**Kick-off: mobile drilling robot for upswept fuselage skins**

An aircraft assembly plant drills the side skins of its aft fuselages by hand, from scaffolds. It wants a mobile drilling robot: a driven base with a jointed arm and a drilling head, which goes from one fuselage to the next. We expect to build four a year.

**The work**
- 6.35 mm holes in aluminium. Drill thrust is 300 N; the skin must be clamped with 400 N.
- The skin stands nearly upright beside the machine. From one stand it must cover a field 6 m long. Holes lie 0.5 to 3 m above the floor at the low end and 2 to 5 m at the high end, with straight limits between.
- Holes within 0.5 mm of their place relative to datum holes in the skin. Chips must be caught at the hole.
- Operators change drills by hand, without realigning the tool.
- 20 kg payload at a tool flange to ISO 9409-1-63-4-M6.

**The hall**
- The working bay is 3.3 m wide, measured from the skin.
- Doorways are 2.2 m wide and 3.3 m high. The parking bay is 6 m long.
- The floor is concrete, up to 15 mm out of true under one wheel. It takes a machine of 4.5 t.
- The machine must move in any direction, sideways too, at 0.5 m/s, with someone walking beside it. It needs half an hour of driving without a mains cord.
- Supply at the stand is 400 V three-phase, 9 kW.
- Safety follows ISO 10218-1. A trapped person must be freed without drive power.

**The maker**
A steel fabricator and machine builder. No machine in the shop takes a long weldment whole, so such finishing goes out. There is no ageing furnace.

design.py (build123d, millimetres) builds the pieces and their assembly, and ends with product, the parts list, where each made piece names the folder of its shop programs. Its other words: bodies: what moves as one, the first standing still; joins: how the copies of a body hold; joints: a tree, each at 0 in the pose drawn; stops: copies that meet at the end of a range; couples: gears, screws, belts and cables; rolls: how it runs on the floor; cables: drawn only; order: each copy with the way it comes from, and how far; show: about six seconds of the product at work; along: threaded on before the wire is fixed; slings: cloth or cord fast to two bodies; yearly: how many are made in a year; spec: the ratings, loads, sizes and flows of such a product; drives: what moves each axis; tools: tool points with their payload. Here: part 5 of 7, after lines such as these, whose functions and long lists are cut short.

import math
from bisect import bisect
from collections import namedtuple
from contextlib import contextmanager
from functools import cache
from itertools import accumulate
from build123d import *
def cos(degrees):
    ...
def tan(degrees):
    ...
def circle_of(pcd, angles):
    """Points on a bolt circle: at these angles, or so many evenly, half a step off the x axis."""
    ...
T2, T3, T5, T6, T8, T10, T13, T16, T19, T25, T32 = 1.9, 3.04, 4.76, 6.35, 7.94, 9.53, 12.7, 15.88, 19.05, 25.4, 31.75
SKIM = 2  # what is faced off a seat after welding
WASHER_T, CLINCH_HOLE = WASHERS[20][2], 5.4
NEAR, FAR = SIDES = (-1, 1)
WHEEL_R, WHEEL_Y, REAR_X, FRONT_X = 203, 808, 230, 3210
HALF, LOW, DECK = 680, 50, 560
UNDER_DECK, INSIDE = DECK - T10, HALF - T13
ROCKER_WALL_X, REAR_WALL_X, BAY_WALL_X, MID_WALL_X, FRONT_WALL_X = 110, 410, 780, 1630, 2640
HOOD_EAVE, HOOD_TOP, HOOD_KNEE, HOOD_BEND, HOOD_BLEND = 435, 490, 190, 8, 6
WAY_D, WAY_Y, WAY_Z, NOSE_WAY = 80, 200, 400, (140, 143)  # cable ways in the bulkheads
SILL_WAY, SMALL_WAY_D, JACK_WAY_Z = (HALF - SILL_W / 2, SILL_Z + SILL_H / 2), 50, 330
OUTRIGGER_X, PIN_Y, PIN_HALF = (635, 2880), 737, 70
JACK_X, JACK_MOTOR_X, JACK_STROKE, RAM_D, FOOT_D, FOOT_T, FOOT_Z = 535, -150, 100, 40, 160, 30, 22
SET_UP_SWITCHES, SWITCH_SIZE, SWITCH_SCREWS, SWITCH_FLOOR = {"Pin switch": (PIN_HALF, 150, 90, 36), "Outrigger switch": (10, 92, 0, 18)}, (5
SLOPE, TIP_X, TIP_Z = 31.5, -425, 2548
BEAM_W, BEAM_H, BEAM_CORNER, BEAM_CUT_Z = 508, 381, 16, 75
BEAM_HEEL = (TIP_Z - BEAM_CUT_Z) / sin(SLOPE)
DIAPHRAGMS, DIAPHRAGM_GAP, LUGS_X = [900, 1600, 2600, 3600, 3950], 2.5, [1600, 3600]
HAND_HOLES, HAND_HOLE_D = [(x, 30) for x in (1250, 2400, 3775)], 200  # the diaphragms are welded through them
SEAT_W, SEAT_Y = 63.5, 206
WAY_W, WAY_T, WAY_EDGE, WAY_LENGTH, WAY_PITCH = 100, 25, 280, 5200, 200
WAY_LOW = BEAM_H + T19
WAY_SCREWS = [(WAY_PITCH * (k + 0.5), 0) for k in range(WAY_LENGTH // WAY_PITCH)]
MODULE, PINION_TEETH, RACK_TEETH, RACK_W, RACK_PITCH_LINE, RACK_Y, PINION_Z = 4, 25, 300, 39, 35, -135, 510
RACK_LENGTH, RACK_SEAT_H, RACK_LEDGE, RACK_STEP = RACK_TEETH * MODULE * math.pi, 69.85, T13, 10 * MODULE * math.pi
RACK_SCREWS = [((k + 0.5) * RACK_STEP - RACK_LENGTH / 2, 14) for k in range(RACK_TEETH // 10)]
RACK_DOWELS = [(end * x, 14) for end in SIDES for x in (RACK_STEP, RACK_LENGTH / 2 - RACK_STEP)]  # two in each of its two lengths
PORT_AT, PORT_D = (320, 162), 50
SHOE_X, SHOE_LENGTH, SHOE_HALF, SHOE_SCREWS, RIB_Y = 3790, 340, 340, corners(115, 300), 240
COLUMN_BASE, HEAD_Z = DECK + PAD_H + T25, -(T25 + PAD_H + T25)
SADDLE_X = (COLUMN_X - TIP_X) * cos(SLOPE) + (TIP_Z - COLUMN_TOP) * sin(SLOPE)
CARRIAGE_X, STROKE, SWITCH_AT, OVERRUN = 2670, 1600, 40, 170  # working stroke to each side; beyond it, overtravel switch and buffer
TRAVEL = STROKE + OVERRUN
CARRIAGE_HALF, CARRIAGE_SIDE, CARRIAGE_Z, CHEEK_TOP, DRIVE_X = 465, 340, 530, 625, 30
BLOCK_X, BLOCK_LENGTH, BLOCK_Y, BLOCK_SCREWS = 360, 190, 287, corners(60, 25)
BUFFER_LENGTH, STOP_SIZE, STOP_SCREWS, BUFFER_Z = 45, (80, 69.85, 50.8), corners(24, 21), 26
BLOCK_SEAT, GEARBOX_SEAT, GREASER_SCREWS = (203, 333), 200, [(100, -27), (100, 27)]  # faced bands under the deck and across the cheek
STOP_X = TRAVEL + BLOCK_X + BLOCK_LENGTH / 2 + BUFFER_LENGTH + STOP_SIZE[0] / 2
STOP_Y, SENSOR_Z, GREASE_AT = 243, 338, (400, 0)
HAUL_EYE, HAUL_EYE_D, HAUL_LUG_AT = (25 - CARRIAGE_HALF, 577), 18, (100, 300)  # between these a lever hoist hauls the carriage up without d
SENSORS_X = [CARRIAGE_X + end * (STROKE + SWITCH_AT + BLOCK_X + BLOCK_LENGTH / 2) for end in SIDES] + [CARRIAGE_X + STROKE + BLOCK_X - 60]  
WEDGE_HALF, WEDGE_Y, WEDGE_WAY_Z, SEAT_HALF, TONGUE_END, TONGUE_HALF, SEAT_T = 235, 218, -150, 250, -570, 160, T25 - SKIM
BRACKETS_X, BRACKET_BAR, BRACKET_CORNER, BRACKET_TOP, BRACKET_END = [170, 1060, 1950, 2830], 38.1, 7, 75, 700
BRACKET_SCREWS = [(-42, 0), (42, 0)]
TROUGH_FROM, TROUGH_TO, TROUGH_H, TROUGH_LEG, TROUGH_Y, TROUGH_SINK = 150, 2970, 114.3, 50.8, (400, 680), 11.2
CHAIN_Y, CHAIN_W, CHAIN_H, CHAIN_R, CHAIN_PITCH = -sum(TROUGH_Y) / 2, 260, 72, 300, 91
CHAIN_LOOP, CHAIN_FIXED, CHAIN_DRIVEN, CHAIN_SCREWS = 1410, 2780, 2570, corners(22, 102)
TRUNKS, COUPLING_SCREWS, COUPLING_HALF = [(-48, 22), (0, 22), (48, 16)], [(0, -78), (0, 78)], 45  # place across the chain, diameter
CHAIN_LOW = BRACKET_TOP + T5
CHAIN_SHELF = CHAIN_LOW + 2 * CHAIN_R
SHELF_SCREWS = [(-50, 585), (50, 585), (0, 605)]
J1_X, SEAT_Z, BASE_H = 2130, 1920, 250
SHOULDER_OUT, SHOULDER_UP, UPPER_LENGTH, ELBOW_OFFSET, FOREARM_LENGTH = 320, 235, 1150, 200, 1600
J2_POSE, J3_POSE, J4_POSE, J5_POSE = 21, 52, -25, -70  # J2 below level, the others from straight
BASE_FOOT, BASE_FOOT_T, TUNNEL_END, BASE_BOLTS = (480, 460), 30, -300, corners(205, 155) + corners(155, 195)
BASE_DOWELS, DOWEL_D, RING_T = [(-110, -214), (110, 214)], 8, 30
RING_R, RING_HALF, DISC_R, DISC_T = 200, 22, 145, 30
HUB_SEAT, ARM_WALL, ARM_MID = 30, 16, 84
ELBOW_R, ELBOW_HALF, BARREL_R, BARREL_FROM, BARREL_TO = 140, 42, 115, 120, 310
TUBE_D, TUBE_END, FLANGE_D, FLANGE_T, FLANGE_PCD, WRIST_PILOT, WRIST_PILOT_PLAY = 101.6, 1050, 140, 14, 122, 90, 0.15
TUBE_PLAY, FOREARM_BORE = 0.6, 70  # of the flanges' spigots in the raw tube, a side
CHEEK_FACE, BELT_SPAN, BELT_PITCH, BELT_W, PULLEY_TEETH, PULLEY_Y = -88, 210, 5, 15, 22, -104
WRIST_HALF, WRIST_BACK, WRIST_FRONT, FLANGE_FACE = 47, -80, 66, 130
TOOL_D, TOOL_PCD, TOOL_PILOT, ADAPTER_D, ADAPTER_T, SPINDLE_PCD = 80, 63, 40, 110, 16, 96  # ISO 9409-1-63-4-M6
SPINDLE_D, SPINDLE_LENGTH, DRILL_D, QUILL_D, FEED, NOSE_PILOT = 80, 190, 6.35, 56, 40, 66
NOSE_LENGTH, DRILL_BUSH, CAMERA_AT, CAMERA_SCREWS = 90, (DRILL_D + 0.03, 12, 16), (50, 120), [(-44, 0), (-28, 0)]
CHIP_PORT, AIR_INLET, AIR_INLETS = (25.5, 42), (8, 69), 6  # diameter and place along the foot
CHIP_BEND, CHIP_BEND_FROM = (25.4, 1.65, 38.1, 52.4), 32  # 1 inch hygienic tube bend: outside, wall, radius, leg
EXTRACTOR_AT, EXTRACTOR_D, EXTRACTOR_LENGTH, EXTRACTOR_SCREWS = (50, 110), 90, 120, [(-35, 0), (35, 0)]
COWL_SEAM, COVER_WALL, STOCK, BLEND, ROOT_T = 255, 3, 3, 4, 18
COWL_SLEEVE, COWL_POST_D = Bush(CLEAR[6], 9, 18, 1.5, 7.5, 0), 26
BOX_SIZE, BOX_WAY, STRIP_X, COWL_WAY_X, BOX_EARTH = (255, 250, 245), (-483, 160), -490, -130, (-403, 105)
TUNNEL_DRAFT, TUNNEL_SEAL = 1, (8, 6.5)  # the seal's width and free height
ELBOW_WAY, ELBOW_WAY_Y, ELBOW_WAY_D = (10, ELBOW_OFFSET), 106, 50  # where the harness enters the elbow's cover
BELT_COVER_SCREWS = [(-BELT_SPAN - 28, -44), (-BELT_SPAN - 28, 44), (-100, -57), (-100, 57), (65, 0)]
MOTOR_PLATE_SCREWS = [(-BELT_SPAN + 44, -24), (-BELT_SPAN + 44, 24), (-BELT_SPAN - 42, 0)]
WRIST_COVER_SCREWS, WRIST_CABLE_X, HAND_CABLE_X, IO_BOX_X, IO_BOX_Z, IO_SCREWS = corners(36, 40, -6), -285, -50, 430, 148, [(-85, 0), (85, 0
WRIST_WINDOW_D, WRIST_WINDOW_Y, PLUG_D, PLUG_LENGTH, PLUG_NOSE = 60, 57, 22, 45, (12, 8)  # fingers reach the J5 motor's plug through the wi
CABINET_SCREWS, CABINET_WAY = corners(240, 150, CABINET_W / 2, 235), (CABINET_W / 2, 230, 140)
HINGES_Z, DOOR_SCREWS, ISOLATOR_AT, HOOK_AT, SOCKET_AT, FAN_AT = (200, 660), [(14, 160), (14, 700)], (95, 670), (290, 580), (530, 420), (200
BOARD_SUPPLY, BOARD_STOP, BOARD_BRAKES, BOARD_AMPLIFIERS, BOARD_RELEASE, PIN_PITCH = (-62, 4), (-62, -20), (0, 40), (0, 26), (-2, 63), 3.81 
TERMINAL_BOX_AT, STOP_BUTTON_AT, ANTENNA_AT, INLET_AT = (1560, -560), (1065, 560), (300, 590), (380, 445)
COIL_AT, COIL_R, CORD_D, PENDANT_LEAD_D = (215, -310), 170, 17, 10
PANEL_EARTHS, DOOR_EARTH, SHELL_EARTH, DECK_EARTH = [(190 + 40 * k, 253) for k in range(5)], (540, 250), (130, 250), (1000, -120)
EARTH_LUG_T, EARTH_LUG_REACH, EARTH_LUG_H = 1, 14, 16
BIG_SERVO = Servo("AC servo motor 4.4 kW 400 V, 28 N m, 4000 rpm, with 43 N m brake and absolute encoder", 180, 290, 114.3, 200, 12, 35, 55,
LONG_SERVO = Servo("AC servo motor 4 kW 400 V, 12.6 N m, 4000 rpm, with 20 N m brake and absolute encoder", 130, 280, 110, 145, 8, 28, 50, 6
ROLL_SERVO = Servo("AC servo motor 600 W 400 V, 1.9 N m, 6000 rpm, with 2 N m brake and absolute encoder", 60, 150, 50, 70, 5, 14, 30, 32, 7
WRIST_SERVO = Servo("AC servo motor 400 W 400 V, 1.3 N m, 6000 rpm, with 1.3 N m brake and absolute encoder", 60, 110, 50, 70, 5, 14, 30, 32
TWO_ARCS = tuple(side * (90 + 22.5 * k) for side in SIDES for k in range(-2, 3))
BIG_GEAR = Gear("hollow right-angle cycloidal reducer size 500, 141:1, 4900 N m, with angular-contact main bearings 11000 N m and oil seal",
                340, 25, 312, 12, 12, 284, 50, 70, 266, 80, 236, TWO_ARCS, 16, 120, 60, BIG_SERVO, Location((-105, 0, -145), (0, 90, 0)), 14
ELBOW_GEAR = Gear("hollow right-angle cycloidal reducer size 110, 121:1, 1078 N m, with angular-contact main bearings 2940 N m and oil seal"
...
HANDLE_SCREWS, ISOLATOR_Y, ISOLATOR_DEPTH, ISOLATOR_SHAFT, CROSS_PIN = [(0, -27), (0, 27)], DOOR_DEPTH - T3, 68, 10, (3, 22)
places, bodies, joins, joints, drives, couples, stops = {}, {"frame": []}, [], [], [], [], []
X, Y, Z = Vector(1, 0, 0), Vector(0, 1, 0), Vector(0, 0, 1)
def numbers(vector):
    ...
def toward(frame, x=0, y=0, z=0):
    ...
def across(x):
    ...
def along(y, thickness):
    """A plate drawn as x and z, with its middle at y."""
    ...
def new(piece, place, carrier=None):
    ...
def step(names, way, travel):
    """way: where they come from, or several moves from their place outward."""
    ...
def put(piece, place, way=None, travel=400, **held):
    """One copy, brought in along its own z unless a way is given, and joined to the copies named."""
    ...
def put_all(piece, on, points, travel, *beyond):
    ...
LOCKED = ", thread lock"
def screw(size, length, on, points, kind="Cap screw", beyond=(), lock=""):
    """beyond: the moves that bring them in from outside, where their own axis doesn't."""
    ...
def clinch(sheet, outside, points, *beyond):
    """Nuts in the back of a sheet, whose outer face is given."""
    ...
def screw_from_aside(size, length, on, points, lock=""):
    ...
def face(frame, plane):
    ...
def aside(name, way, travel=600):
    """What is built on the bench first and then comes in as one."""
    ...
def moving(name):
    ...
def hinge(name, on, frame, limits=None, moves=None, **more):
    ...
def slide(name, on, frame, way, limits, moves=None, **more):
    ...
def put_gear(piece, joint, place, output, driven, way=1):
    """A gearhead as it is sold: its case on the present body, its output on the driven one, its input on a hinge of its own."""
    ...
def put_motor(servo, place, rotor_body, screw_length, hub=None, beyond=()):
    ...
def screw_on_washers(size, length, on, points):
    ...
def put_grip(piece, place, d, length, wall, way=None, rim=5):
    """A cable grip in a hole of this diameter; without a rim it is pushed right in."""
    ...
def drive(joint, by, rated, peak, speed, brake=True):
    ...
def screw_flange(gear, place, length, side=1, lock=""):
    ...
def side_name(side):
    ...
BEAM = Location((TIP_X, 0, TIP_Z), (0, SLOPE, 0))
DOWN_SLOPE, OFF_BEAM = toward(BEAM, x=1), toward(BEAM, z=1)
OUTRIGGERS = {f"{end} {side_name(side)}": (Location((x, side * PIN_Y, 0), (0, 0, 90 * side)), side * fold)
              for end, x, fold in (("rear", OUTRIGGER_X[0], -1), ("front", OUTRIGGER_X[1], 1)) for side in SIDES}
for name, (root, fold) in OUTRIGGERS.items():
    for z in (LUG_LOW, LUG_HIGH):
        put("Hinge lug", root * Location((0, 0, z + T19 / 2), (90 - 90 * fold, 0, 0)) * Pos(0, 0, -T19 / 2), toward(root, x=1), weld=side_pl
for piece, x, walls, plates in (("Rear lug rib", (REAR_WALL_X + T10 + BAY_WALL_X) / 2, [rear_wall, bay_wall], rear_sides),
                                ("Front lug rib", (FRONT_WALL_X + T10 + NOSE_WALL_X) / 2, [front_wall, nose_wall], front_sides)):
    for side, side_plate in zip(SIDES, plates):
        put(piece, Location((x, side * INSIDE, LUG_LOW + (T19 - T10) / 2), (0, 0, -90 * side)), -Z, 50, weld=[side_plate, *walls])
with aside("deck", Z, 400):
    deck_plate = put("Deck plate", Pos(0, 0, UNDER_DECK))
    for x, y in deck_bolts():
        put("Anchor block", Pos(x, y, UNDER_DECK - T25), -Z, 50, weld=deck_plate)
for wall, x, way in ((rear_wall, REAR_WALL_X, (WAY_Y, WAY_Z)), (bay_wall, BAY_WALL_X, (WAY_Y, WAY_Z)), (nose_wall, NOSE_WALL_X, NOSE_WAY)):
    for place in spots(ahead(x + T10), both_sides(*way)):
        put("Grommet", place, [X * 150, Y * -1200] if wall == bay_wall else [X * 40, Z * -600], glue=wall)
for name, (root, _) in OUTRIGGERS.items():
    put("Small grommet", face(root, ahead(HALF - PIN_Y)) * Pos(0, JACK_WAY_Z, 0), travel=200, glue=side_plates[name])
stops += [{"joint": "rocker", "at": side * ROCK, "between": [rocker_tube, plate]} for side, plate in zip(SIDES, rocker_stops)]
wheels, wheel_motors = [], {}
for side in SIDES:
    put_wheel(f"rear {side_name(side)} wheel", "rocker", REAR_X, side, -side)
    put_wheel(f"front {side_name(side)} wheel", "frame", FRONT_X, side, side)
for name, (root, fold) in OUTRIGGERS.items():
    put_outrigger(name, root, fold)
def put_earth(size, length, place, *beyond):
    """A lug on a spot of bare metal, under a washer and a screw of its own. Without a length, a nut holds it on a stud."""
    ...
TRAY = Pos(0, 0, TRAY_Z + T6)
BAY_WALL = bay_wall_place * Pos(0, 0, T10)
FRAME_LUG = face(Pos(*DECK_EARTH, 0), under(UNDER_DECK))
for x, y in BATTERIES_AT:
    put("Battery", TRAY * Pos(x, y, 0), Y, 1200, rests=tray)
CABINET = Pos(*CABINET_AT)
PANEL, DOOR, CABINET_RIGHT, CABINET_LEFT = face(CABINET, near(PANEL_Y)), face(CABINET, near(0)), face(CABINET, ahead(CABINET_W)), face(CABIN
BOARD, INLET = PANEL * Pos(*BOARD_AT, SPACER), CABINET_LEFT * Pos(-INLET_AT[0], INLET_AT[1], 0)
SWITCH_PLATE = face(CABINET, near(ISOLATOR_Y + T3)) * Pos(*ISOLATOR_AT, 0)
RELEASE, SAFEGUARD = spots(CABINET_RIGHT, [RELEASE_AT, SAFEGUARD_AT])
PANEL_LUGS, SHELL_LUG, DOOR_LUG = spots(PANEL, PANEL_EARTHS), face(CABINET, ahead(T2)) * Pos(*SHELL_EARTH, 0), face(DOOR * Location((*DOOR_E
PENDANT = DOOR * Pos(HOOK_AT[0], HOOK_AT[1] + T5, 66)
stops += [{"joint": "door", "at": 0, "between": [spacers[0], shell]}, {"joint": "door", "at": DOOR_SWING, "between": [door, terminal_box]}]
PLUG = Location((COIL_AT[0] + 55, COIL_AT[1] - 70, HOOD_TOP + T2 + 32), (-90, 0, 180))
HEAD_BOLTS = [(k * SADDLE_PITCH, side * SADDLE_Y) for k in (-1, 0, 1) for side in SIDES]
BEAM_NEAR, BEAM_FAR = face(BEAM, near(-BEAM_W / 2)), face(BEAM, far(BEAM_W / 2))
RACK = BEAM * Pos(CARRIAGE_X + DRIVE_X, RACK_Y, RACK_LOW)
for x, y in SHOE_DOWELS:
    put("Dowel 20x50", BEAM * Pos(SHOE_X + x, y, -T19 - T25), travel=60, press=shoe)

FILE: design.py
with aside("beam", OFF_BEAM, 900):
    beam = put("Beam tube", BEAM)
    for x in sorted(DIAPHRAGMS, key=lambda x: abs(x - CARRIAGE_X)):
        put("Beam diaphragm", BEAM * across(x), DOWN_SLOPE * math.copysign(1, x - CARRIAGE_X), x + 50 if x < CARRIAGE_X else 5500 - x, weld=beam)
    put("Beam cap", BEAM * across(0), -DOWN_SLOPE, weld=beam)
    put("Beam sole", Pos(TIP_X + BEAM_HEEL * cos(SLOPE), 0, BEAM_CUT_Z - T6), -Z, weld=beam)
    put("Upper saddle", BEAM * Pos(SADDLE_X, 0, -T25), -OFF_BEAM, weld=beam)
    put("Lower saddle", BEAM * Pos(SHOE_X, 0, -T19), -OFF_BEAM, weld=beam)
    for x in LUGS_X:
        put("Lifting lug", BEAM * Pos(x, 0, BEAM_H) * along(0, T19), OFF_BEAM, weld=beam)
    put("Haul lug", BEAM * Pos(HAUL_LUG_AT[0], BEAM_W / 2, HAUL_LUG_AT[1]), Y, weld=beam)
    for side in SIDES:
        for end in SIDES:
            put("Guideway seat", BEAM * Location((T10 + (2 + end) * WAY_LENGTH / 4, side * SEAT_Y, BEAM_H), (0, 0, 90 - 90 * side)), weld=beam)
    rack_seats = [put("Rack seat", RACK * Pos(end * RACK_LENGTH / 4, 0, 0), weld=beam) for end in SIDES]
    for place in spots(face(BEAM, top(BEAM_H)), HAND_HOLES):
        put("Hand hole cap", place, travel=30, press=beam)
    rack = put("Rack", RACK)
    screw(10, 45, face(RACK, near(11 - RACK_W)), RACK_SCREWS, lock=LOCKED)
    for x, z in RACK_DOWELS:
        put("Dowel 8x50", face(RACK, near(50 - RACK_W + 4)) * Pos(x, z, 0), travel=60, press=rack_seats[x > 0])
    for side in SIDES:
        way = BEAM * Pos(T10, side * SEAT_Y, WAY_LOW)
        put(side_name(side).title() + " guideway", way)
        screw(12, 30, way * Pos(0, 0, WAY_T - 13), WAY_SCREWS)
    put("Port cap", BEAM_NEAR * Pos(*PORT_AT, 0), travel=30, press=beam)
    for x in SENSORS_X:
        put("Track sensor", BEAM_FAR * Pos(x, -SENSOR_Z, 0), travel=50)
        screw(5, 35, BEAM_FAR * Pos(0, 0, 26), sensor_screws(x))
    for k, x in enumerate(BRACKETS_X, 1):
        root = BEAM_NEAR * Pos(x, BRACKET_TOP - BRACKET_BAR / 2, 0)
        with aside(f"trough bracket {k}", -Y, 100):
            plate = put("Bracket foot", root)
            put("Trough bracket", root * Pos(0, 0, -BEAM_W / 2), weld=plate)
        screw(8, 20, root * Pos(0, 0, T10), BRACKET_SCREWS)
    for piece, side in (("Inner trough wall", -1), ("Outer trough wall", 1)):
        wall = BEAM * Pos(0, -TROUGH_Y[side > 0], BRACKET_TOP)
        put(piece, wall)
        screw(5, 10, wall * Pos(0, 0, T5), [(x, side * 30) for x in BRACKETS_X], "Countersunk screw")
put_all("Washer M20", face(BEAM * Pos(SADDLE_X, 0, 0), under(HEAD_Z)), HEAD_BOLTS, 20)
screw(20, 90, face(BEAM * Pos(SADDLE_X, 0, 0), under(HEAD_Z - WASHER_T)), HEAD_BOLTS, "Hexagon bolt")
screw(20, 40, BEAM * Pos(SHOE_X, 0, 0), SHOE_SCREWS, "Hexagon bolt")

# ---- carriage: it is built on its blocks, and run onto the guideways from their upper end with its clamp screwed open; the blocks' eccentric rollers set the pinion's mesh

CARRIAGE, SEAT = BEAM * Pos(CARRIAGE_X, 0, 0), Pos(J1_X, 0, SEAT_Z)
TRACK_DRIVE = face(CARRIAGE * Pos(DRIVE_X, 0, PINION_Z), far(-CARRIAGE_SIDE - T19 + SKIM - TRACK_GEAR.thick))
PINION = TRACK_DRIVE * Location((0, 0, TRACK_GEAR.face), (0, 0, 90))
GREASER = CARRIAGE * Pos(*GREASER_AT, CARRIAGE_Z - SKIM)


def put_end_stops(end):
    for side in SIDES:
        stop = CARRIAGE * Location((end * STOP_X, side * STOP_Y, WAY_LOW + WAY_T), (0, 0, 90 + 90 * end))
        put("Stop block", stop)
        screw(10, 55, stop * Pos(0, 0, STOP_SIZE[2] - 11), STOP_SCREWS)
        buffer = put("Buffer", face(stop, ahead(STOP_SIZE[0] / 2)) * Pos(0, BUFFER_Z, 0), travel=30)
    return buffer


lower_buffer = put_end_stops(1)
with moving("carriage"):
    with aside("carriage", -DOWN_SLOPE, CARRIAGE_X + CARRIAGE_HALF + 50):
        deck = put("Carriage deck", CARRIAGE * Pos(0, 0, CARRIAGE_Z - SKIM))
        for piece, side in (("Carriage cheek", NEAR), ("Plain cheek", FAR)):
            put(piece, CARRIAGE * along(side * (CARRIAGE_SIDE + T19 / 2), T19), side * Y, weld=deck)
        wedge = [put("Wedge side", SEAT * along(side * (WEDGE_Y + T16 / 2), T16), Z, weld=deck) for side in SIDES]
        wedge.append(put("Wedge front", SEAT * across(WEDGE_HALF - T10), Z, 500, weld=wedge))
        seat = put("Arm seat", SEAT * Pos(0, 0, -SEAT_T), weld=wedge)
        blocks = [put("Rail clamp" if x == 0 else "Roller block", CARRIAGE * Location((x, y, CARRIAGE_Z), (0, 0, 0 if y > 0 else 180)), -OFF_BEAM, 200) for x, y in block_places()]
        screw(12, 35, CARRIAGE * Pos(0, 0, CARRIAGE_TOP), [p for at in block_places() for p in moved(BLOCK_SCREWS, at)])
        put("Grease block", CARRIAGE * Pos(*GREASE_AT, CARRIAGE_TOP), travel=100)
        screw(6, 45, CARRIAGE * Pos(*GREASE_AT, CARRIAGE_TOP + 30), [(0, -45), (0, 45)])
        put("Pinion greaser", GREASER, -OFF_BEAM, 100)
        screw(6, 16, face(GREASER, under(-5)), GREASER_SCREWS)
    with aside("track drive", -Y):
        parts = put_gear("Track gearbox", "pinion", TRACK_DRIVE, PINION * Pos(0, 0, -TRACK_GEAR.face), "pinion")
        drive("track", put_motor(LONG_SERVO, TRACK_DRIVE * TRACK_GEAR.seat, "pinion input", 25, parts[2]), 8300, 16000, 500)
        with moving("pinion"):
            pinion = put("Pinion", PINION, travel=50)
            screw(10, 40, PINION * Pos(0, 0, RACK_W - 11), circle_of(TRACK_GEAR.out_pcd, TRACK_GEAR.out_screws), lock=LOCKED)
    screw_flange(TRACK_GEAR, TRACK_DRIVE, 30, -1, LOCKED)
    put("Chain shelf", CARRIAGE, -Y)
    screw(8, 25, face(CARRIAGE * Pos(SHELF_X, 0, 0), near(-CARRIAGE_SIDE - T19 - T6)), SHELF_SCREWS)
slide("track", "frame", CARRIAGE * Pos(0, 0, WAY_LOW), DOWN_SLOPE, [-TRAVEL, TRAVEL], "carriage")  # from buffer to buffer; the controller keeps it within its stroke
hinge("pinion", "carriage", PINION)
couples.append({"follows": "pinion", "drive": "track", "ratio": 360 / (math.pi * MODULE * PINION_TEETH), "between": [pinion, rack]})
stops += [{"joint": "track", "at": end * TRAVEL, "between": [blocks[2 + (end > 0)], buffer]} for end, buffer in zip(SIDES, (put_end_stops(-1), lower_buffer))]
COUPLING = BEAM * Pos(BRACKETS_X[-1], CHAIN_Y, BRACKET_TOP)
put("Cable coupling", COUPLING, travel=150)
screw(5, 10, COUPLING * Pos(0, 0, 4), COUPLING_SCREWS, "Button screw")
chain = put("Cable chain", BEAM, [OFF_BEAM * 120, Y * -400])
screw(6, 20, BEAM * Pos(0, 0, CHAIN_LOW + 8), chain_screws(CHAIN_FIXED))
put_all("Nut M6", face(BEAM, under(BRACKET_TOP)), [(x, -y) for x, y in chain_screws(CHAIN_FIXED)], 20)
with moving("carriage"):
    screw(6, 16, BEAM * Pos(0, 0, CHAIN_SHELF + 8), chain_screws(CHAIN_DRIVEN))

# ---- arm

J1_GEAR, STRIP, CARRIAGE_LUG = SEAT * Pos(0, 0, BASE_H), SEAT * Location((STRIP_X, 0, 0), (0, 0, 90)), SEAT * Location((*BOX_EARTH, 0), (0, 0, 180))
BOX_FRONT = SEAT * Location((BOX_BACK + BOX_SIZE[0] - BOX_SIZE[2] * tan(TUNNEL_DRAFT), 0, 0), (0, TUNNEL_DRAFT, 0)) * across(-T2)
TURRET = J1_GEAR * Pos(0, 0, BIG_GEAR.face)
SHOULDER = TURRET * Pos(SHOULDER_OUT, 0, SHOULDER_UP)
J2_GEAR = face(SHOULDER, near(-RING_HALF))
UPPER = face(SHOULDER * Rot(0, J2_POSE, 0), near(-RING_HALF - BIG_GEAR.face))
ELBOW = SHOULDER * Rot(0, J2_POSE, 0) * Pos(UPPER_LENGTH, 0, 0) * Rot(0, J3_POSE, 0)
J3_GEAR, J4_GEAR = face(ELBOW, near(-ELBOW_HALF)), face(ELBOW, ROLL_AXIS.offset(BARREL_TO))
FOREARM = ELBOW * Pos(0, 0, ELBOW_OFFSET) * Rot(J4_POSE, 0, 0)
WRIST = FOREARM * Pos(FOREARM_LENGTH, 0, 0)
CHEEK, J5_GEAR = face(WRIST, near(CHEEK_FACE)), face(WRIST, far(CHEEK_FACE - PITCH_GEAR.thick))
J5_MOTOR = CHEEK * Location((-BELT_SPAN, 0, 0), (0, 0, 90))
HAND = WRIST * Rot(0, J5_POSE, 0)
J6_GEAR = face(HAND, WRIST_NOSE)
J6_MOTOR, FLANGE = J6_GEAR * FLANGE_GEAR.seat, J6_GEAR * Pos(0, 0, FLANGE_GEAR.face)
SPINDLE = FLANGE * Location((0, 0, TOOL_T + ADAPTER_T), (0, 0, -90))
NOSE, CAMERA, EXTRACTOR = SPINDLE * Pos(0, 0, SPINDLE_LENGTH), face(SPINDLE, camera_seat()), face(SPINDLE, extractor_seat())
BEND = face(NOSE, behind(-CHIP_BEND_FROM)) * Location((0, CHIP_PORT[1], 0), (0, 0, -90))

with moving("carriage"):
    for x, y in BASE_DOWELS:
        put("Dowel 8x40", SEAT * Pos(x, y, -20), travel=50, press=seat)
    put("Arm base", SEAT)
    screw(20, 50, SEAT * Pos(0, 0, BASE_FOOT_T), BASE_BOLTS)
    parts = put_gear("Main reducer", "J1", J1_GEAR, J1_GEAR, "turret")
    screw_flange(BIG_GEAR, J1_GEAR, 45)
    drive("J1", put_motor(BIG_SERVO, J1_GEAR * BIG_GEAR.seat, "J1 input", 35, parts[2], [X * -320, Z * 300]), 3100, 7800, 170)
    put("Terminal strip", STRIP)
    screw(5, 8, STRIP * Pos(0, 0, 3), unit_screws(UNITS["Terminal strip"]), "Button screw")
    put_earth(6, 12, CARRIAGE_LUG)
    box_walls = [(face(SEAT, near(-BOX_HALF)), 1), (face(SEAT, far(BOX_HALF)), -1)]
    with aside("junction box", [X * -12, Z * 300]):
        box = put("Junction box", SEAT)
        sheets = [box, put("Junction box side", SEAT, Y, weld=box)]
        box_front = put("Junction box front", BOX_FRONT, travel=50, weld=sheets)
        put("Tunnel seal", BOX_FRONT * Pos(0, 0, T5), travel=50, glue=box_front)
        for sheet, (outside, up), grip in zip(sheets, box_walls, ("Trunk grip", "Harness grip")):
            clinch(sheet, outside, [(x, up * z) for x, z in LID_SCREWS], X * -60)
            put_grip(grip, outside * Pos(BOX_WAY[0], up * BOX_WAY[1], 0), WAY_D, 14, sheet)
    screw(6, 12, SEAT * Pos(0, 0, T2), box_screws())
    put_grip("Wedge grip", face(SEAT, far(WEDGE_Y + T16)) * Pos(0, -WEDGE_WAY_Z, 0), WAY_D, 16, wedge[1])
    with aside("junction box lid", -X, 50):
        lid = put("Junction box lid", SEAT)
        put("Lid seal", SEAT, X, 50, glue=lid)
    for outside, up in box_walls:
        screw(4, 8, outside * Pos(0, 0, T2), [(x, up * z) for x, z in LID_SCREWS], "Button screw")
hinge("J1", "carriage", TURRET, [-180, 180], "turret")

with moving("turret"):
    turret = put("Turret", TURRET)
    put_grip("Turret grip", TURRET * Pos(0, 0, CHIMNEY_H - 8), CHIMNEY_BORE, 24, turret, [Z * 120], rim=0)
    screw(16, 55, TURRET * Pos(0, 0, DISC_T), circle_of(BIG_GEAR.out_pcd, TWO_ARCS))
    parts = put_gear("Main reducer", "J2", J2_GEAR, UPPER * Pos(0, 0, -BIG_GEAR.face), "upper arm")
    screw_flange(BIG_GEAR, J2_GEAR, 45)
    drive("J2", put_motor(BIG_SERVO, J2_GEAR * BIG_GEAR.seat, "J2 input", 35, parts[2], [X * -320, Z * 400]), 3100, 7800, 170)
    put("Cowl", TURRET, -X, 450)
    put("Cowl nose", TURRET, X, 250)
    for on, points, size, _ in cowl_threads():
        put_all("Cowl sleeve", face(J2_GEAR, on.offset(COWL_FLOOR)), points, 95, Y * 400)
        screw(size, 16, face(J2_GEAR, on.offset(COWL_SLEEVE.length)), points, beyond=[toward(face(J2_GEAR, on), z=1) * 70, Y * 400])
hinge("J2", "turret", face(SHOULDER, far(-RING_HALF - BIG_GEAR.face)), [-180 - J2_POSE, 45 - J2_POSE], "upper arm")

with moving("upper arm"):
    upper_arm = put("Upper arm", UPPER)
    screw_on_washers(16, 60, UPPER * Pos(0, 0, HUB_SEAT), circle_of(BIG_GEAR.out_pcd, TWO_ARCS))
with moving("elbow"), aside("elbow", Y, 300):
    put("Elbow housing", ELBOW)
    parts = put_gear("Elbow reducer", "J3", J3_GEAR, UPPER * Pos(UPPER_LENGTH, 0, -ELBOW_GEAR.face), "upper arm")
    screw_flange(ELBOW_GEAR, J3_GEAR, 40)
    drive("J3", put_motor(LONG_SERVO, J3_GEAR * ELBOW_GEAR.seat, "J3 input", 25, parts[2]), 1070, 2690, 170)
    with aside("J4 drive", toward(J4_GEAR, z=1), 250):
        parts = put_gear("Roll reducer", "J4", J4_GEAR, J4_GEAR * Rot(0, 0, J4_POSE), "forearm")
        drive("J4", put_motor(ROLL_SERVO, J4_GEAR * ROLL_GEAR.seat, "J4 input", 12, parts[2]), 160, 480, 250)
    screw_flange(ROLL_GEAR, J4_GEAR, 30)
    cover = put("Elbow cover", ELBOW, [toward(ELBOW, x=-1, z=1) * 300])
    put_grip("Elbow cover grip", face(ELBOW, far(ELBOW_WAY_Y)) * Pos(ELBOW_WAY[0], -ELBOW_WAY[1], 0), ELBOW_WAY_D, 20, cover)
    screw(5, 16, face(ELBOW, ROLL_AXIS) * under(BARREL_FROM - 6).location, ELBOW_COVER_SCREWS, beyond=[toward(ELBOW, x=-1) * 450])
with moving("upper arm"):
    screw_on_washers(12, 50, UPPER * Pos(UPPER_LENGTH, 0, HUB_SEAT), circle_of(ELBOW_GEAR.out_pcd, ELBOW_GEAR.out_screws))
    for piece, grip, (x, gear, hub) in zip(("Shoulder cover", "Elbow hub cover"), ("Shoulder grip", "Elbow grip"), HUBS):
        put_grip(grip, UPPER * Pos(x, 0, HUB_SEAT + 2), gear.spigot, 20, upper_arm)
        put(piece, UPPER * Pos(x, 0, hub[2]), travel=50)
        screw(5, 12, UPPER * Pos(x, 0, hub[2] + 4), cover_screws(hub))
    put("Tool signal box", UPPER * Pos(IO_BOX_X, 0, IO_BOX_Z), travel=50)
    screw(5, 12, UPPER * Pos(IO_BOX_X, 0, IO_BOX_Z + 4), IO_SCREWS)
hinge("J3", "upper arm", face(ELBOW, far(-ELBOW_HALF - ELBOW_GEAR.face)), [-120 - J3_POSE, 160 - J3_POSE], "elbow")

with moving("forearm"):
    root = J4_GEAR * Location((0, 0, ROLL_GEAR.face), (0, 0, J4_POSE))
    with aside("forearm", toward(root, z=1), 100):
        flange = put("Forearm root", root)
        tube = put("Forearm tube", root * Pos(0, 0, ROOT_T), weld=flange)
        flange = put("Forearm flange", face(FOREARM, ahead(TUBE_END)), weld=tube)
        put_grip("Forearm grip", face(FOREARM, ahead(TUBE_END + 5)), FOREARM_BORE, 24, flange)
    screw_from_aside(8, 30, root * Pos(0, 0, ROOT_T), circle_of(ROLL_GEAR.out_pcd, ROLL_GEAR.out_screws))
    with aside("wrist housing", toward(WRIST, x=1), 100):
        housing = put("Wrist housing", WRIST)
        put("Dowel 6x16", spots(face(WRIST, WRIST_FLANGE.offset(-8)), WRIST_DOWEL)[0], travel=20, press=housing)
    screw_from_aside(6, 25, face(FOREARM, behind(TUBE_END - FLANGE_T)), circle_of(FLANGE_PCD, 8))
    parts = put_gear("Pitch reducer", "J5", J5_GEAR, J5_GEAR * Rot(0, 0, J5_POSE), "hand", -1)
    screw_flange(PITCH_GEAR, J5_GEAR, 20, -1)
    with aside("J5 motor", toward(CHEEK, z=1), 150):
        put("Wrist motor plate", CHEEK * Pos(-BELT_SPAN, 0, 0))
        by = put_motor(WRIST_SERVO, J5_MOTOR, "J5 motor", 12)
    screw(4, 12, CHEEK * Pos(0, 0, T5), MOTOR_PLATE_SCREWS)
    put("Motor plug", J5_MOTOR * wrist_socket(), [toward(WRIST, x=-1) * 26, toward(WRIST, y=1) * 100])
    put_grip("Wrist grip", face(WRIST, far(WRIST_WINDOW_Y)) * Pos(WRIST_CABLE_X, 0, 0), WRIST_WINDOW_D, 14, housing)
    with moving("J5 input"):  # the pulleys are keyed, and go on warm
        pulleys = [put("Pulley", CHEEK * Pos(0, 0, CHEEK_FACE - PULLEY_Y), travel=30, press=parts[2])]
    belt = put("Toothed belt", CHEEK * Pos(0, 0, CHEEK_FACE - PULLEY_Y + 1), travel=30)
    with moving("J5 motor"):
        pulleys.append(put("Pulley", face(J5_MOTOR, under(CHEEK_FACE - PULLEY_Y + BELT_W + 2)), toward(CHEEK, z=1), 30, press=by[1]))
    put("Belt cover", CHEEK, travel=60)
    screw(4, 12, CHEEK * Pos(0, 0, 5), BELT_COVER_SCREWS)
hinge("J4", "elbow", root, [-360 - J4_POSE, 360 - J4_POSE], "forearm")
hinge("J5", "forearm", face(WRIST, far(-WRIST_HALF)), [-125 - J5_POSE, 125 - J5_POSE], "hand")
hinge("J5 motor", "forearm", face(WRIST * Pos(-BELT_SPAN, 0, 0), far(CHEEK_FACE)))
couples.append({"follows": "J5 motor", "drive": "J5 input", "between": pulleys[::-1], "belt": belt})
drive("J5", by, 87, 200, 250)

with moving("hand"):
    put("Wrist body", HAND, toward(HAND, y=1), 150)
    screw(6, 16, face(HAND, far(-40)), circle_of(PITCH_GEAR.out_pcd, PITCH_GEAR.out_screws))
    with aside("J6 drive", toward(J6_GEAR, z=1), 150):
        parts = put_gear("Flange reducer", "J6", J6_GEAR, J6_GEAR, "tool")
        by = put_motor(WRIST_SERVO, J6_MOTOR, "J6 input", 12, parts[2])
        drive("J6", by, 44, 96, 350)
    screw_flange(FLANGE_GEAR, J6_GEAR, 20)
    put("Wrist cover", face(HAND, far(WRIST_HALF)), travel=30)
    screw(4, 12, face(HAND, far(WRIST_HALF + 5)), WRIST_COVER_SCREWS)
    put("Motor plug", J6_MOTOR * wrist_socket(), travel=40)
hinge("J6", "hand", FLANGE, [-360, 360], "tool")

with moving("tool"):
    tool_flange = put("Tool flange", FLANGE, travel=30)
    screw(5, 16, FLANGE * Pos(0, 0, 8), circle_of(FLANGE_GEAR.out_pcd, FLANGE_GEAR.out_screws), lock=LOCKED)
    put("Dowel 6x20", FLANGE * Pos(TOOL_PCD / 2, 0, TOOL_T - 12), travel=30, press=tool_flange)
    put("Tool adapter", FLANGE * Pos(0, 0, TOOL_T), travel=30)
    screw(6, 20, SPINDLE * Pos(0, 0, -7), circle_of(TOOL_PCD, 4), lock=LOCKED)
    by = [new("Drilling spindle", SPINDLE), new("Quill", SPINDLE, "quill"), new("Spindle shaft", SPINDLE, "spindle")]
    step(by, toward(SPINDLE, z=1), 30)
    screw_from_aside(6, 20, SPINDLE * Pos(0, 0, 10), circle_of(SPINDLE_PCD, 4), LOCKED)
    put("Camera", CAMERA, travel=50)
    screw(5, 12, CAMERA * Pos(0, 0, 4), CAMERA_SCREWS, "Button screw")
    put("Chip extractor", EXTRACTOR, travel=50)
    screw(6, 20, EXTRACTOR * Pos(0, 0, 10), EXTRACTOR_SCREWS, beyond=[toward(EXTRACTOR, z=1) * 100], lock=LOCKED)
    with moving("spindle"):
        drill = put("Drill", SPINDLE * Pos(0, 0, SPINDLE_LENGTH - 3), travel=40, press=by[2])  # the collet grips it
    with aside("pressure foot", toward(NOSE, z=1), NOSE_LENGTH + 10):
        pressure_foot = put("Pressure foot", NOSE)
        put("Drill bush", NOSE * Pos(0, 0, NOSE_LENGTH - DRILL_BUSH[2]), travel=20, press=pressure_foot)
        put("Foot ring", NOSE, travel=NOSE_LENGTH + 20)
        put("Chip bend", BEND, travel=30, glue=pressure_foot)
slide("feed", "tool", SPINDLE * Pos(0, 0, QUILL_FROM), toward(SPINDLE, z=1), [0, FEED], "quill")
drive("feed", by[:2], 1000, 2000, 50, False)
hinge("spindle", "quill", SPINDLE * Pos(0, 0, SPINDLE_LENGTH - 60))
drive("spindle", by[1:], 2.4, 4.8, 36000, False)

# ---------------------------------------------------------------- cables

# Supply
#   400 V three-phase, 25 A, on 4 mm2: mains plug, cord, isolator with fuses.
#     Straight behind it: control supply, charger. Behind two contactors in series: supply module (560 V link, 27 A, on 6 mm2 cores) with its brake resistor, spindle inverter, tool supply.
#   Earth: from the isolator's terminal to the mounting panel; from there, each with its own lug and screw, to shell, door, frame and terminal strip; through the trunks to carriage and motors.
#   24 V, 20 A, from the control supply or, with the cord unplugged, from the battery converter. Both feed only the fuse block, on 6 mm2; no motor but the fan's hangs on it. Its channels:
#     3 A motion controller, on 0.75 mm2; 6 A safety controller with pendant, switches, contactors' coils and rail clamp, on 1.5 (its own outputs are limited to 2 A);
#     8 A brake board, on 1.5; 4 A the amplifiers' logic, on 0.75; 2 A fan, on 0.75; 2 A, through the terminal strips, tool signal box, camera and the quill feed's logic, on 0.75.
#   48 V, 10 A, from the tool supply, so only while both contactors are in: quill feed (2 A, 4 A at peak) and chip extractor (2.5 A), on a 1 mm2 pair of the spindle's hybrid cable.
#   48 V, 200 A, from two batteries with their own fuses, on 50 mm2, to the distributor, which has a fuse at the start of each lead:
#     behind its two contactors the wheel amplifiers (50 A each, 16 mm2) and the jack driver (60 A); before them the battery converter (20 A) and the charger (35 A).
# Motors, each with its brake and encoder in one hybrid cable
#   Track and J1 to J6: servo amplifiers 1 to 7, on 2.5 mm2 for J1 and J2, 1.5 for track and J3, 0.75 for the wrist; spindle: inverter.
#   Quill feed: its own driver on the fieldbus; the two channels of its safe torque off come from the safety controller, in the spindle's hybrid cable.
#     At each of the two terminal strips, 32 motor cores, 16 of brakes and clamp, 2 of 24 V, 2 of 48 V and 4 of safe torque off take 56 of the 72 ways;
#     seven encoders and the fieldbus keep their screens in sockets of their own.
#     Two power trunks and a screened signal trunk run through the terminal box, the coupling and the chain to the junction box; from there each motor has its own cable.
#   Wheels: one wheel amplifier each, which also switches the brake; 40 A, 92 A at peak, on 16 mm2. Jacks: the four channels of the jack driver.
# Brakes of the track and J1 to J6: outputs 1 to 7 of the brake board. At work a brake is let off only while all three of these are closed:
#   the board's two force-guided relays in series, one on each stop channel, which the safety controller reads back before every start;
#   and the brake relay of its own amplifier, which closes once the motor has torque and opens on any trip or loss of the link.
# Rail clamp: both poles from the safety controller's own relays, apart from the board; at work it is open only while the track's amplifier reports torque.
# Moving without drive power (ISO 10218-1): the board feeds the brake release station through a 3 A fuse, ahead of both relays, so from the batteries too.
#   Its key picks one axis, and its hold-to-run button feeds that brake through a diode, past all three contacts; for the track two more contacts feed the rail clamp's poles.
#   Each amplifier's dynamic brake shorts its idle motor, so that a loaded axis sinks slowly. With the key off zero, the safety controller keeps the contactors open.
# Inputs of the safety controller
#   Emergency stop: the buttons on deck and pendant, and the cell's own through the safeguard socket. It drops all contactors and brakes, and takes the torque off every drive, the quill feed's too.
#   Protective stop (ISO 10218-1): the cell's scanner, light curtain or gate, on two channels with a reset, through the safeguard socket. An empty socket counts as a stop.
#   Set-up: at each corner the pin switch and the outrigger switch in series; the four jacks' load switches in series, through their own cables and the jack driver's terminals.
#   The brake resistor's thermal switch, which drops both mains contactors; the release station's key; the enabling switch; two overtravel switches; the home switch; the ready contact.
#   To work, it needs the set-up complete and the guard shut, or the enabling switch held, at 250 mm/s. It then holds in both mains contactors, enables amplifiers, inverter and feed,
#   and only with the link ready holds in the brake board's relays.
#   To travel, on the cord or on the batteries, it needs the enabling switch held by someone who walks beside it. It then holds in the distributor's contactors
#   and enables the bay's drives by a loop of its own; the arm's brakes and the clamp stay on.
# Grease: five hoses from the distributor, to the roller blocks and to the felt on the pinion.

cables = []
BLACK, SERVO_ORANGE, RED, BUS_GREEN, EARTH = "black rubber", "#d9731f rubber", "red rubber", "#3f8f46 rubber", "#9cb52a rubber"
Station = namedtuple("Station", "body at way")


def at(frame, x=0, y=0, z=0):
    return (frame * Pos(x, y, z)).position


def on_bodies(points):
    """Points lie on the frame until a body is named among them."""
    carrier, found = "frame", []
    for p in points:
        if isinstance(p, str):
            carrier = p
        else:
            found.append((carrier, Vector(p)))
    return found


def laid_along(radius, *points):
    """Straight runs from corner to corner, joined by bends of this radius."""
    turns = on_bodies(points)
    ways = [(b - a).normalized() for (_, a), (_, b) in zip(turns, turns[1:])]
    run = [Station(*turns[0], ways[0])]
    for (carrier, corner), before, after in zip(turns[1:], ways, ways[1:]):
        half = before.get_angle(after) / 2
        if half < 0.5:
            run.append(Station(carrier, corner, after))
            continue
        crown = corner + (after - before).normalized() * (radius / cos(half) - radius)
        run += [Station(carrier, corner - before * radius * tan(half), before), Station(carrier, crown, (before + after).normalized()), Station(carrier, corner + after * radius * tan(half), after)]
    run.append(Station(*turns[-1], ways[-1]))
    return [s for s, following in zip(run, run[1:]) if (following.at - s.at).length > 1] + run[-1:]


def hanging(*points):
    """A loose cord through these points."""
    run = on_bodies(points)
    ways = [(b - a).normalized() for (_, a), (_, b) in zip(run, run[1:])]
    return [Station(*p, (a + b).normalized()) for p, a, b in zip(run, [ways[0], *ways], [*ways, ways[-1]])]


def beside(run, shift):
    """The same run for a neighbour in the bundle, which starts so far off it."""
    out, shift = [], Vector(shift)
    for last, s in zip([run[0], *run], run):
        shift -= (last.way + s.way) * (shift.dot(s.way) / (1 + last.way.dot(s.way)))
        out.append(s._replace(at=s.at + shift))
    return out


def until(run, place):
    return run[:1 + min(range(len(run)), key=lambda k: (run[k].at - place).length)]


def cable(d, finish, run):
    cables.append({"d": d, "finish": finish, "through": [[s.body, numbers(s.at), numbers(s.way)] for s in run]})


def lead(d, finish, *points):
    cable(d, finish, laid_along(3.3 * d, *points))


def socket(servo, place, off=0):
    """On the back of a motor, or so far behind it."""
    return at(place, 0, 0.42 * servo.square, -0.97 * servo.length - off)


def plug(name, k=0, row=0, x=0, off=0):
    """On one of a unit's three rows of plugs, or so far before it."""
    wall, table = (PANEL, PANEL_UNITS) if name in PANEL_UNITS else (BAY_WALL, BAY_UNITS)
    return at(wall * Pos(*table[name][k], 0), x, 0.3 * UNITS[name].h * row, UNITS[name].depth + off)


def patch(d, finish, level, start, end):
    """From plug to plug in the cabinet, by way of a plane at this y."""
    lead(d, finish, start, Vector(start.X, level, start.Z), Vector(end.X, level, end.Z), end)


def from_wall(d, place, end):
    """From a unit on the cabinet's right wall to a plug on the panel."""
    lead(d, BLACK, at(place), at(place, z=-60), Vector(end.X, at(place).Y, end.Z), end)


def from_lug(place, off):
    return [at(place, EARTH_LUG_REACH, 0, z) for z in (EARTH_LUG_H, off)]


def on_hood(x, y, rise):
    return Vector(x, y, min(HOOD_TOP, HOOD_EAVE + (HOOD_TOP - HOOD_EAVE) * x / HOOD_KNEE) + rise)


# ---- mains cord and cabinet

ISOLATOR, SOCKET, FLOOR_WAY = SWITCH_PLATE * Pos(0, 0, -ISOLATOR_DEPTH), DOOR * Pos(*SOCKET_AT, 0), at(CABINET, *CABINET_WAY[:2])
coil = [on_hood(COIL_AT[0] + x, COIL_AT[1] + y, 74 - 1.45 * k) for k in range(41) for x, y in circle_of(2 * COIL_R - 40 * (k // 8 % 2), [170 + 45 * k])]
coil += [on_hood(x, y, rise) for (x, y), rise in zip(moved(circle_of(160, (225, 270, 315)), (PLUG.position.X - 80, PLUG.position.Y)), (18, 20, 28))]
cable(CORD_D, BLACK, [*laid_along(56, at(ISOLATOR, 0, 15), at(ISOLATOR, 0, 15, -65), at(INLET, z=-75) - Y * 220, at(INLET, z=-75), at(INLET, z=30)),
                  *hanging(at(INLET, z=30), (760, -215, 1015), (670, -135, 1015), (546, -100, 960), (386, -100, 866), (236, -100, 803), (130, -100, 760), (50, -100, 670), (10, -120, 550),
                           on_hood(10, -220, 24), on_hood(20, -400, 14), on_hood(100, -505, 12), on_hood(195, -530, 12), on_hood(290, -520, 14), (380, -440, 560), (385, -310, 625),
                           (300, -190, 620), (150, -190, 585), *coil, at(PLUG))[1:-1], Station("frame", at(PLUG), Y)])
shell_earth, mains_earth, frame_earth, strip_earth, door_earth = (from_lug(place, 150) for place in PANEL_LUGS)
lead(6, EARTH, at(ISOLATOR, 25, -25), at(ISOLATOR, 25, -25, -40), at(PANEL, 190, 300, 300), *mains_earth[::-1])
lead(6, EARTH, *shell_earth, *from_lug(SHELL_LUG, 60)[::-1])
lead(6, EARTH, *strip_earth, plug("Terminal strip", 0, -1, 30, 80), plug("Terminal strip", 0, -1, 30))
lead(6, EARTH, *door_earth, at(CABINET, 500, 200, 60), at(CABINET, 520, 150, 420), "door", at(DOOR, DOOR_EARTH[0], 420, -70), *from_lug(DOOR_LUG, 70)[::-1])
lead(6, EARTH, *frame_earth, FLOOR_WAY + Vector(50, 20, 60), FLOOR_WAY + Vector(50, 20, -75), (DECK_EARTH[0], FLOOR_WAY.Y + 80, DECK - 75), *from_lug(FRAME_LUG, 65)[::-1])
for d, finish, level, start, end in (
        (14, BLACK, -470, at(ISOLATOR, -20, -20), plug("Contactor", 0, 1)), (8, BLACK, -485, at(ISOLATOR, 2, -20), plug("Control supply", 0, 1)),
        (14, BLACK, -340, plug("Contactor", 0, -1, -12), plug("Contactor", 1, 1, 12)), (14, BLACK, -450, plug("Contactor", 1, -1), plug("Supply module", 0, -1)),
        (8, BLACK, -410, plug("Contactor", 1, -1, 10), plug("Spindle inverter", 0, 1)), (8, BLACK, -420, plug("Contactor", 1, -1, -10), plug("Tool supply", 0, 1)),
        (7, RED, -372, plug("Tool supply", 0, -1), plug("Terminal strip", 0, 0, 35)), (9, RED, -360, plug("Control supply", 0, -1), plug("Fuse block", 0, 1, 5)),
        (6, RED, -380, plug("Fuse block", 0, 0, -7), plug("Motion controller")), (6, RED, -345, plug("Fuse block"), plug("Safety controller", 0, 0)),
        (6, RED, -415, plug("Fuse block", 0, 0, 7), plug("Supply module", 0, 0, 12)), (6, RED, -350, plug("Fuse block", 0, -1, -7), plug("Terminal strip", 0, 0, 20)),
        (6, RED, -365, plug("Fuse block", 0, -1), at(BOARD, *BOARD_SUPPLY, 12)),
        (5, BLACK, -380, plug("Safety controller", 0, -1, -18), plug("Contactor", 0, 0)), (5, BLACK, -350, plug("Safety controller", 0, -1, -12), plug("Contactor", 1, 0)),
        (7, BLACK, -390, plug("Safety controller", 0, -1, 12), at(BOARD, *BOARD_STOP, 12)), (7, BLACK, -425, plug("Safety controller", 0, 1), plug("Supply module", 0, 0)),
        (5, BLACK, -355, plug("Safety controller", 0, -1, -3), plug("Terminal strip", 0, 0, -35)), (5, BLACK, -398, plug("Safety controller", 0, -1, 19), plug("Spindle inverter", 0, 0, -12)),
        (6, BUS_GREEN, -440, plug("Motion controller", 0, 1), plug("Servo amplifier", 0, 0)), (6, BUS_GREEN, -370, plug("Motion controller", 0, -1), plug("Terminal strip", 0, 1, -54)),
        (10, BLACK, -330, at(BOARD, *BOARD_BRAKES, 12), plug("Terminal strip", 0, 0, 50)), (8, SERVO_ORANGE, -385, plug("Spindle inverter", 0, -1), plug("Terminal strip", 0, 1, 52)),
        (6, BUS_GREEN, -420, plug("Servo amplifier", 6, 0, 8), plug("Spindle inverter")), (6, BUS_GREEN, -400, plug("Motion controller", 0, 1, 20), plug("Safety controller", 0, 0, -12)),
        (6, BLACK, -345, plug("Safety controller", 0, -1, 4), plug("Terminal strip", 0, 0, -20))):
    patch(d, finish, level, start, end)
from_wall(9, RELEASE * Pos(5, 0, 0), at(BOARD, *BOARD_RELEASE, 12))
from_wall(6, RELEASE * Pos(-4, -4, 0), plug("Terminal strip", 0, 0, -10))
from_wall(5, RELEASE * Pos(-4, 4, 0), plug("Safety controller", 0, 0, -6))
from_wall(8, SAFEGUARD * Pos(0, 0, -5), plug("Safety controller", 0, 0, -19))
for k, d in enumerate((12, 14, 14, 12, 8, 8, 8)):
    before = ("Servo amplifier", k - 1) if k else ("Supply module", 0)
    for finish, rise in ((RED, 8), (BLACK, -8)):
        patch(6, finish, -420, plug(*before, 1, 4) + Z * rise, plug("Servo amplifier", k, 1, -4) + Z * rise)
    patch(5, RED, -412, plug(*before, 0, 8) - Z * 12, plug("Servo amplifier", k, 0, -8) - Z * 12)
    patch(d, SERVO_ORANGE, -445, plug("Servo amplifier", k, -1), plug("Terminal strip", 0, 1, 13.5 * k - 41))
    patch(4, BLACK, -410, plug("Servo amplifier", k, -1, 12), at(BOARD, BOARD_AMPLIFIERS[0] + 2 * PIN_PITCH * (k - 3), BOARD_AMPLIFIERS[1], 12))
    if k:
        patch(6, BUS_GREEN, -420, plug("Servo amplifier", k - 1, 0, 8), plug("Servo amplifier", k, 0, -8))
lead(5, RED, plug("Fuse block", 0, -1, 7), plug("Fuse block", 0, -1, 7, 80), at(CABINET_RIGHT, FAN_AT[0] - 98, FAN_AT[1], -60), at(CABINET_RIGHT, FAN_AT[0] - 98, FAN_AT[1]))

# ---- pendant: its lead hangs in loops on the hook

HOOK = DOOR * Pos(*HOOK_AT, 0)
loops = [at(HOOK, x * (1 - 0.12 * k), z + 16 * k * (z < 0), 18 + 11 * k) for k in range(4) for x, z in ((-62, -430), (-98, -250), (-64, -48), (0, 22), (62, -48), (70, -250), (45, -430), (-8, -490))]
cable(PENDANT_LEAD_D, BLACK, [*laid_along(33, plug("Safety controller", 0, 0, 12), plug("Safety controller", 0, 0, 12, 150), at(CABINET, 400, 130, 130), "door", at(SOCKET, -20, -290, -100),
                                          at(SOCKET, z=-90), at(SOCKET, z=30)),
                  *hanging("door", at(SOCKET, z=30), at(SOCKET, -8, -30, 72), at(SOCKET, -50, -200, 75), at(SOCKET, -150, -345, 50), at(HOOK, 0, -515, 25), *loops, at(HOOK, -30, -560, 90),
                           at(HOOK, -30, -820, 105),
                           at(HOOK, 10, -865, 105), at(HOOK, 50, -820, 105), at(HOOK, 15, -480, 95), at(PENDANT, 0, -320, 23), at(PENDANT, 0, -280, 23))[1:]])

# ---- under the deck


def from_cabinet(start, k):
    """Down through the cabinet's floor, beside the trunks."""
    down = FLOOR_WAY + Vector(11 * (k // 9) - 52, 9 * (k % 9) - 36, 0)
    return [start, Vector(start.X, -460, start.Z), down + Z * 130, down - Z * 75]


def through_bay_wall(side, k, ahead_by=110):
    """Rearward, one of several in the same way."""
    y, z = moved(circle_of(44, 8) + circle_of(10, (112.5, 292.5)), (side * WAY_Y, WAY_Z))[k]
    return [Vector(BAY_WALL_X + ahead_by, y, z), Vector(BAY_WALL_X - 90, y, z)]


def through_sill(side, k):
    y, z = moved([(0, -10), (0, 15), (-11, 8), (9, 12), (15, 4), (-17, -2)], (side * SILL_WAY[0], SILL_WAY[1]))[k]
    return [Vector(BAY_WALL_X - 90, y, z), Vector(FRONT_WALL_X + 90, y, z)]


def to_jack(name):
    """With a loop in the outrigger, which is drawn out as that folds."""
    root, _ = OUTRIGGERS[name]
    return [at(root, -150, 0, JACK_WAY_Z), at(root, -10, 0, JACK_WAY_Z), name + " outrigger", at(root, 50, 0, 150), at(root, 140, 0, 150), at(root, 180, 0, 280),
            at(root, JACK_X + JACK_MOTOR_X - 62, 0, 280)]


def from_bay_unit(*where, off=55):
    return [plug(*where), plug(*where, off=off)]


def wheel_lead(k, *points):
    cable(23, SERVO_ORANGE, laid_along(69, *from_bay_unit("Wheel amplifier", k, 1, 0, off=90), *points))


for side in SIDES:
    hand, left = side_name(side), side > 0
    rear_plug, front_plug = ([at(wheel_motors[f"{end} {hand} wheel"] * wheel_socket(), z=WHEEL_PLUG[1] + off) for off in (71, 0)] for end in ("rear", "front"))
    wheel_lead(1 + left, *through_bay_wall(side, 0, 160), (REAR_WALL_X + 40, side * WAY_Y, WAY_Z), (REAR_X, rear_plug[0].Y, WAY_Z), "rocker", *rear_plug)
    sill, (y, z) = through_sill(side, 0), NOSE_WAY
    wheel_lead(3 * left, *through_bay_wall(side, 4, 160), *sill, (sill[1].X, side * y, z), (FRONT_X - 45, side * y, z), *front_plug)
    lead(9, BLACK, *from_bay_unit("Jack driver", 0, 1, side * 20), *through_bay_wall(side, 2), *to_jack(f"rear {hand}"))
    lead(9, BLACK, *from_bay_unit("Jack driver", 0, 1, side * 7), *through_bay_wall(side, 6), *through_sill(side, 2), *to_jack(f"front {hand}"))
    for pole, finish in ((-1, BLACK), (1, RED)):
        x, y = BATTERIES_AT[left]
        terminal = at(TRAY, x - BATTERY_SIZE[0] / 2 - 18, y + 50 * pole, BATTERY_SIZE[2] - 50)
        lead(16, finish, terminal, terminal - X * 70, *from_bay_unit("Battery distributor", 0, 1, side * 40 + 12 * pole, off=100)[::-1])
        for k in (2 * left, 2 * left + 1):
            lead(9, finish, *from_bay_unit("Battery distributor", 0, -1, 26 * k - 39 + side * 12 + 5 * pole), *from_bay_unit("Wheel amplifier", k, -1, 15 * pole, off=65)[::-1])
for pole, finish in ((-1, BLACK), (1, RED)):
    lead(9, finish, *from_bay_unit("Battery distributor", 0, -1, 6 * pole), *from_bay_unit("Jack driver", 0, -1, 15 * pole, off=65)[::-1])
    outlet = at(TRAY, CHARGER_AT[0] - CHARGER_SIZE[0] / 2, CHARGER_AT[1] + 12 * pole, 190)
    lead(7, finish, outlet, outlet - X * 200, *from_bay_unit("Battery distributor", 0, 0, 6 * pole - 45, off=130)[::-1])
lead(5, BLACK, *from_bay_unit("Wheel amplifier", 3, 0, 24, off=110), *from_bay_unit("Battery distributor", 0, 0, 45, off=100)[::-1])
for a, b in zip(bus := [("Wheel amplifier", 0), ("Wheel amplifier", 1), ("Jack driver", 0), ("Wheel amplifier", 2), ("Wheel amplifier", 3)], bus[1:]):
    lead(7, BUS_GREEN, *from_bay_unit(*a, 0, 15), *from_bay_unit(*b, 0, -15)[::-1])
    lead(5, BLACK, *from_bay_unit(*a, 0, 24, off=30), *from_bay_unit(*b, 0, -24, off=30)[::-1])
lead(5, BLACK, *from_cabinet(plug("Safety controller", 0, 1, 6), 8), *from_bay_unit("Wheel amplifier", 0, 0, -24)[::-1])
lead(9, RED, *from_bay_unit("Battery distributor", 0, 0, 0, off=115), *from_bay_unit("Battery converter", 0, -1)[::-1])
lead(9, RED, *from_cabinet(plug("Fuse block", 0, 1, -5), 2), (BAY_WALL_X + 240, -BATTERY_SIZE[1], DECK - 75), *from_bay_unit("Battery converter", 0, 1)[::-1])
lead(5, BLACK, *from_cabinet(plug("Safety controller", 0, 1, 18), 9), *from_bay_unit("Jack driver", 0, 0, off=90)[::-1])
for k, (name, (root, fold)) in enumerate(OUTRIGGERS.items()):
    (pin_y, pin_z, *_), (out_y, out_z, *_) = SET_UP_SWITCHES.values()
    side, x, (long, short) = SIDES[k % 2], HALF - PIN_Y + 9, (size / 2 for size in SWITCH_SIZE)
    way = through_bay_wall(side, 8) if name.startswith("rear") else through_bay_wall(side, 9) + through_sill(side, 5)
    to_pin = [(-150, 12, JACK_WAY_Z), (-35, 12, JACK_WAY_Z), (x, pin_y, pin_z + 70), (x, pin_y, pin_z + long)]
    lead(5, BLACK, *from_cabinet(plug("Safety controller", 0, 1, 6 * k - 15) + Z * 6, 10 + k), *way, *(at(root, u, -fold * v, z) for u, v, z in to_pin))
    lead(5, BLACK, *(at(root, x, -fold * y, z) for y, z in ((pin_y - short, pin_z), (out_y, pin_z), (out_y, out_z + short))))
lead(7, BUS_GREEN, *from_cabinet(plug("Motion controller", 0, -1, 20), 0), *from_bay_unit("Wheel amplifier", 0, 0, -15)[::-1])
inlet = at(TRAY, CHARGER_AT[0] - CHARGER_SIZE[0] / 2, CHARGER_AT[1] - 25, 255)
lead(8, BLACK, at(ISOLATOR, 20, 20), at(ISOLATOR, 20, 20, -65), *from_cabinet(inlet, 1)[2:], Vector(FLOOR_WAY.X - 52, inlet.Y, inlet.Z), inlet)
lead(6, BLACK, *from_cabinet(plug("Safety controller", 0, 1, 12), 3), (1050, -250, UNDER_DECK - 50), (*STOP_BUTTON_AT, UNDER_DECK - 50), (*STOP_BUTTON_AT, DECK))
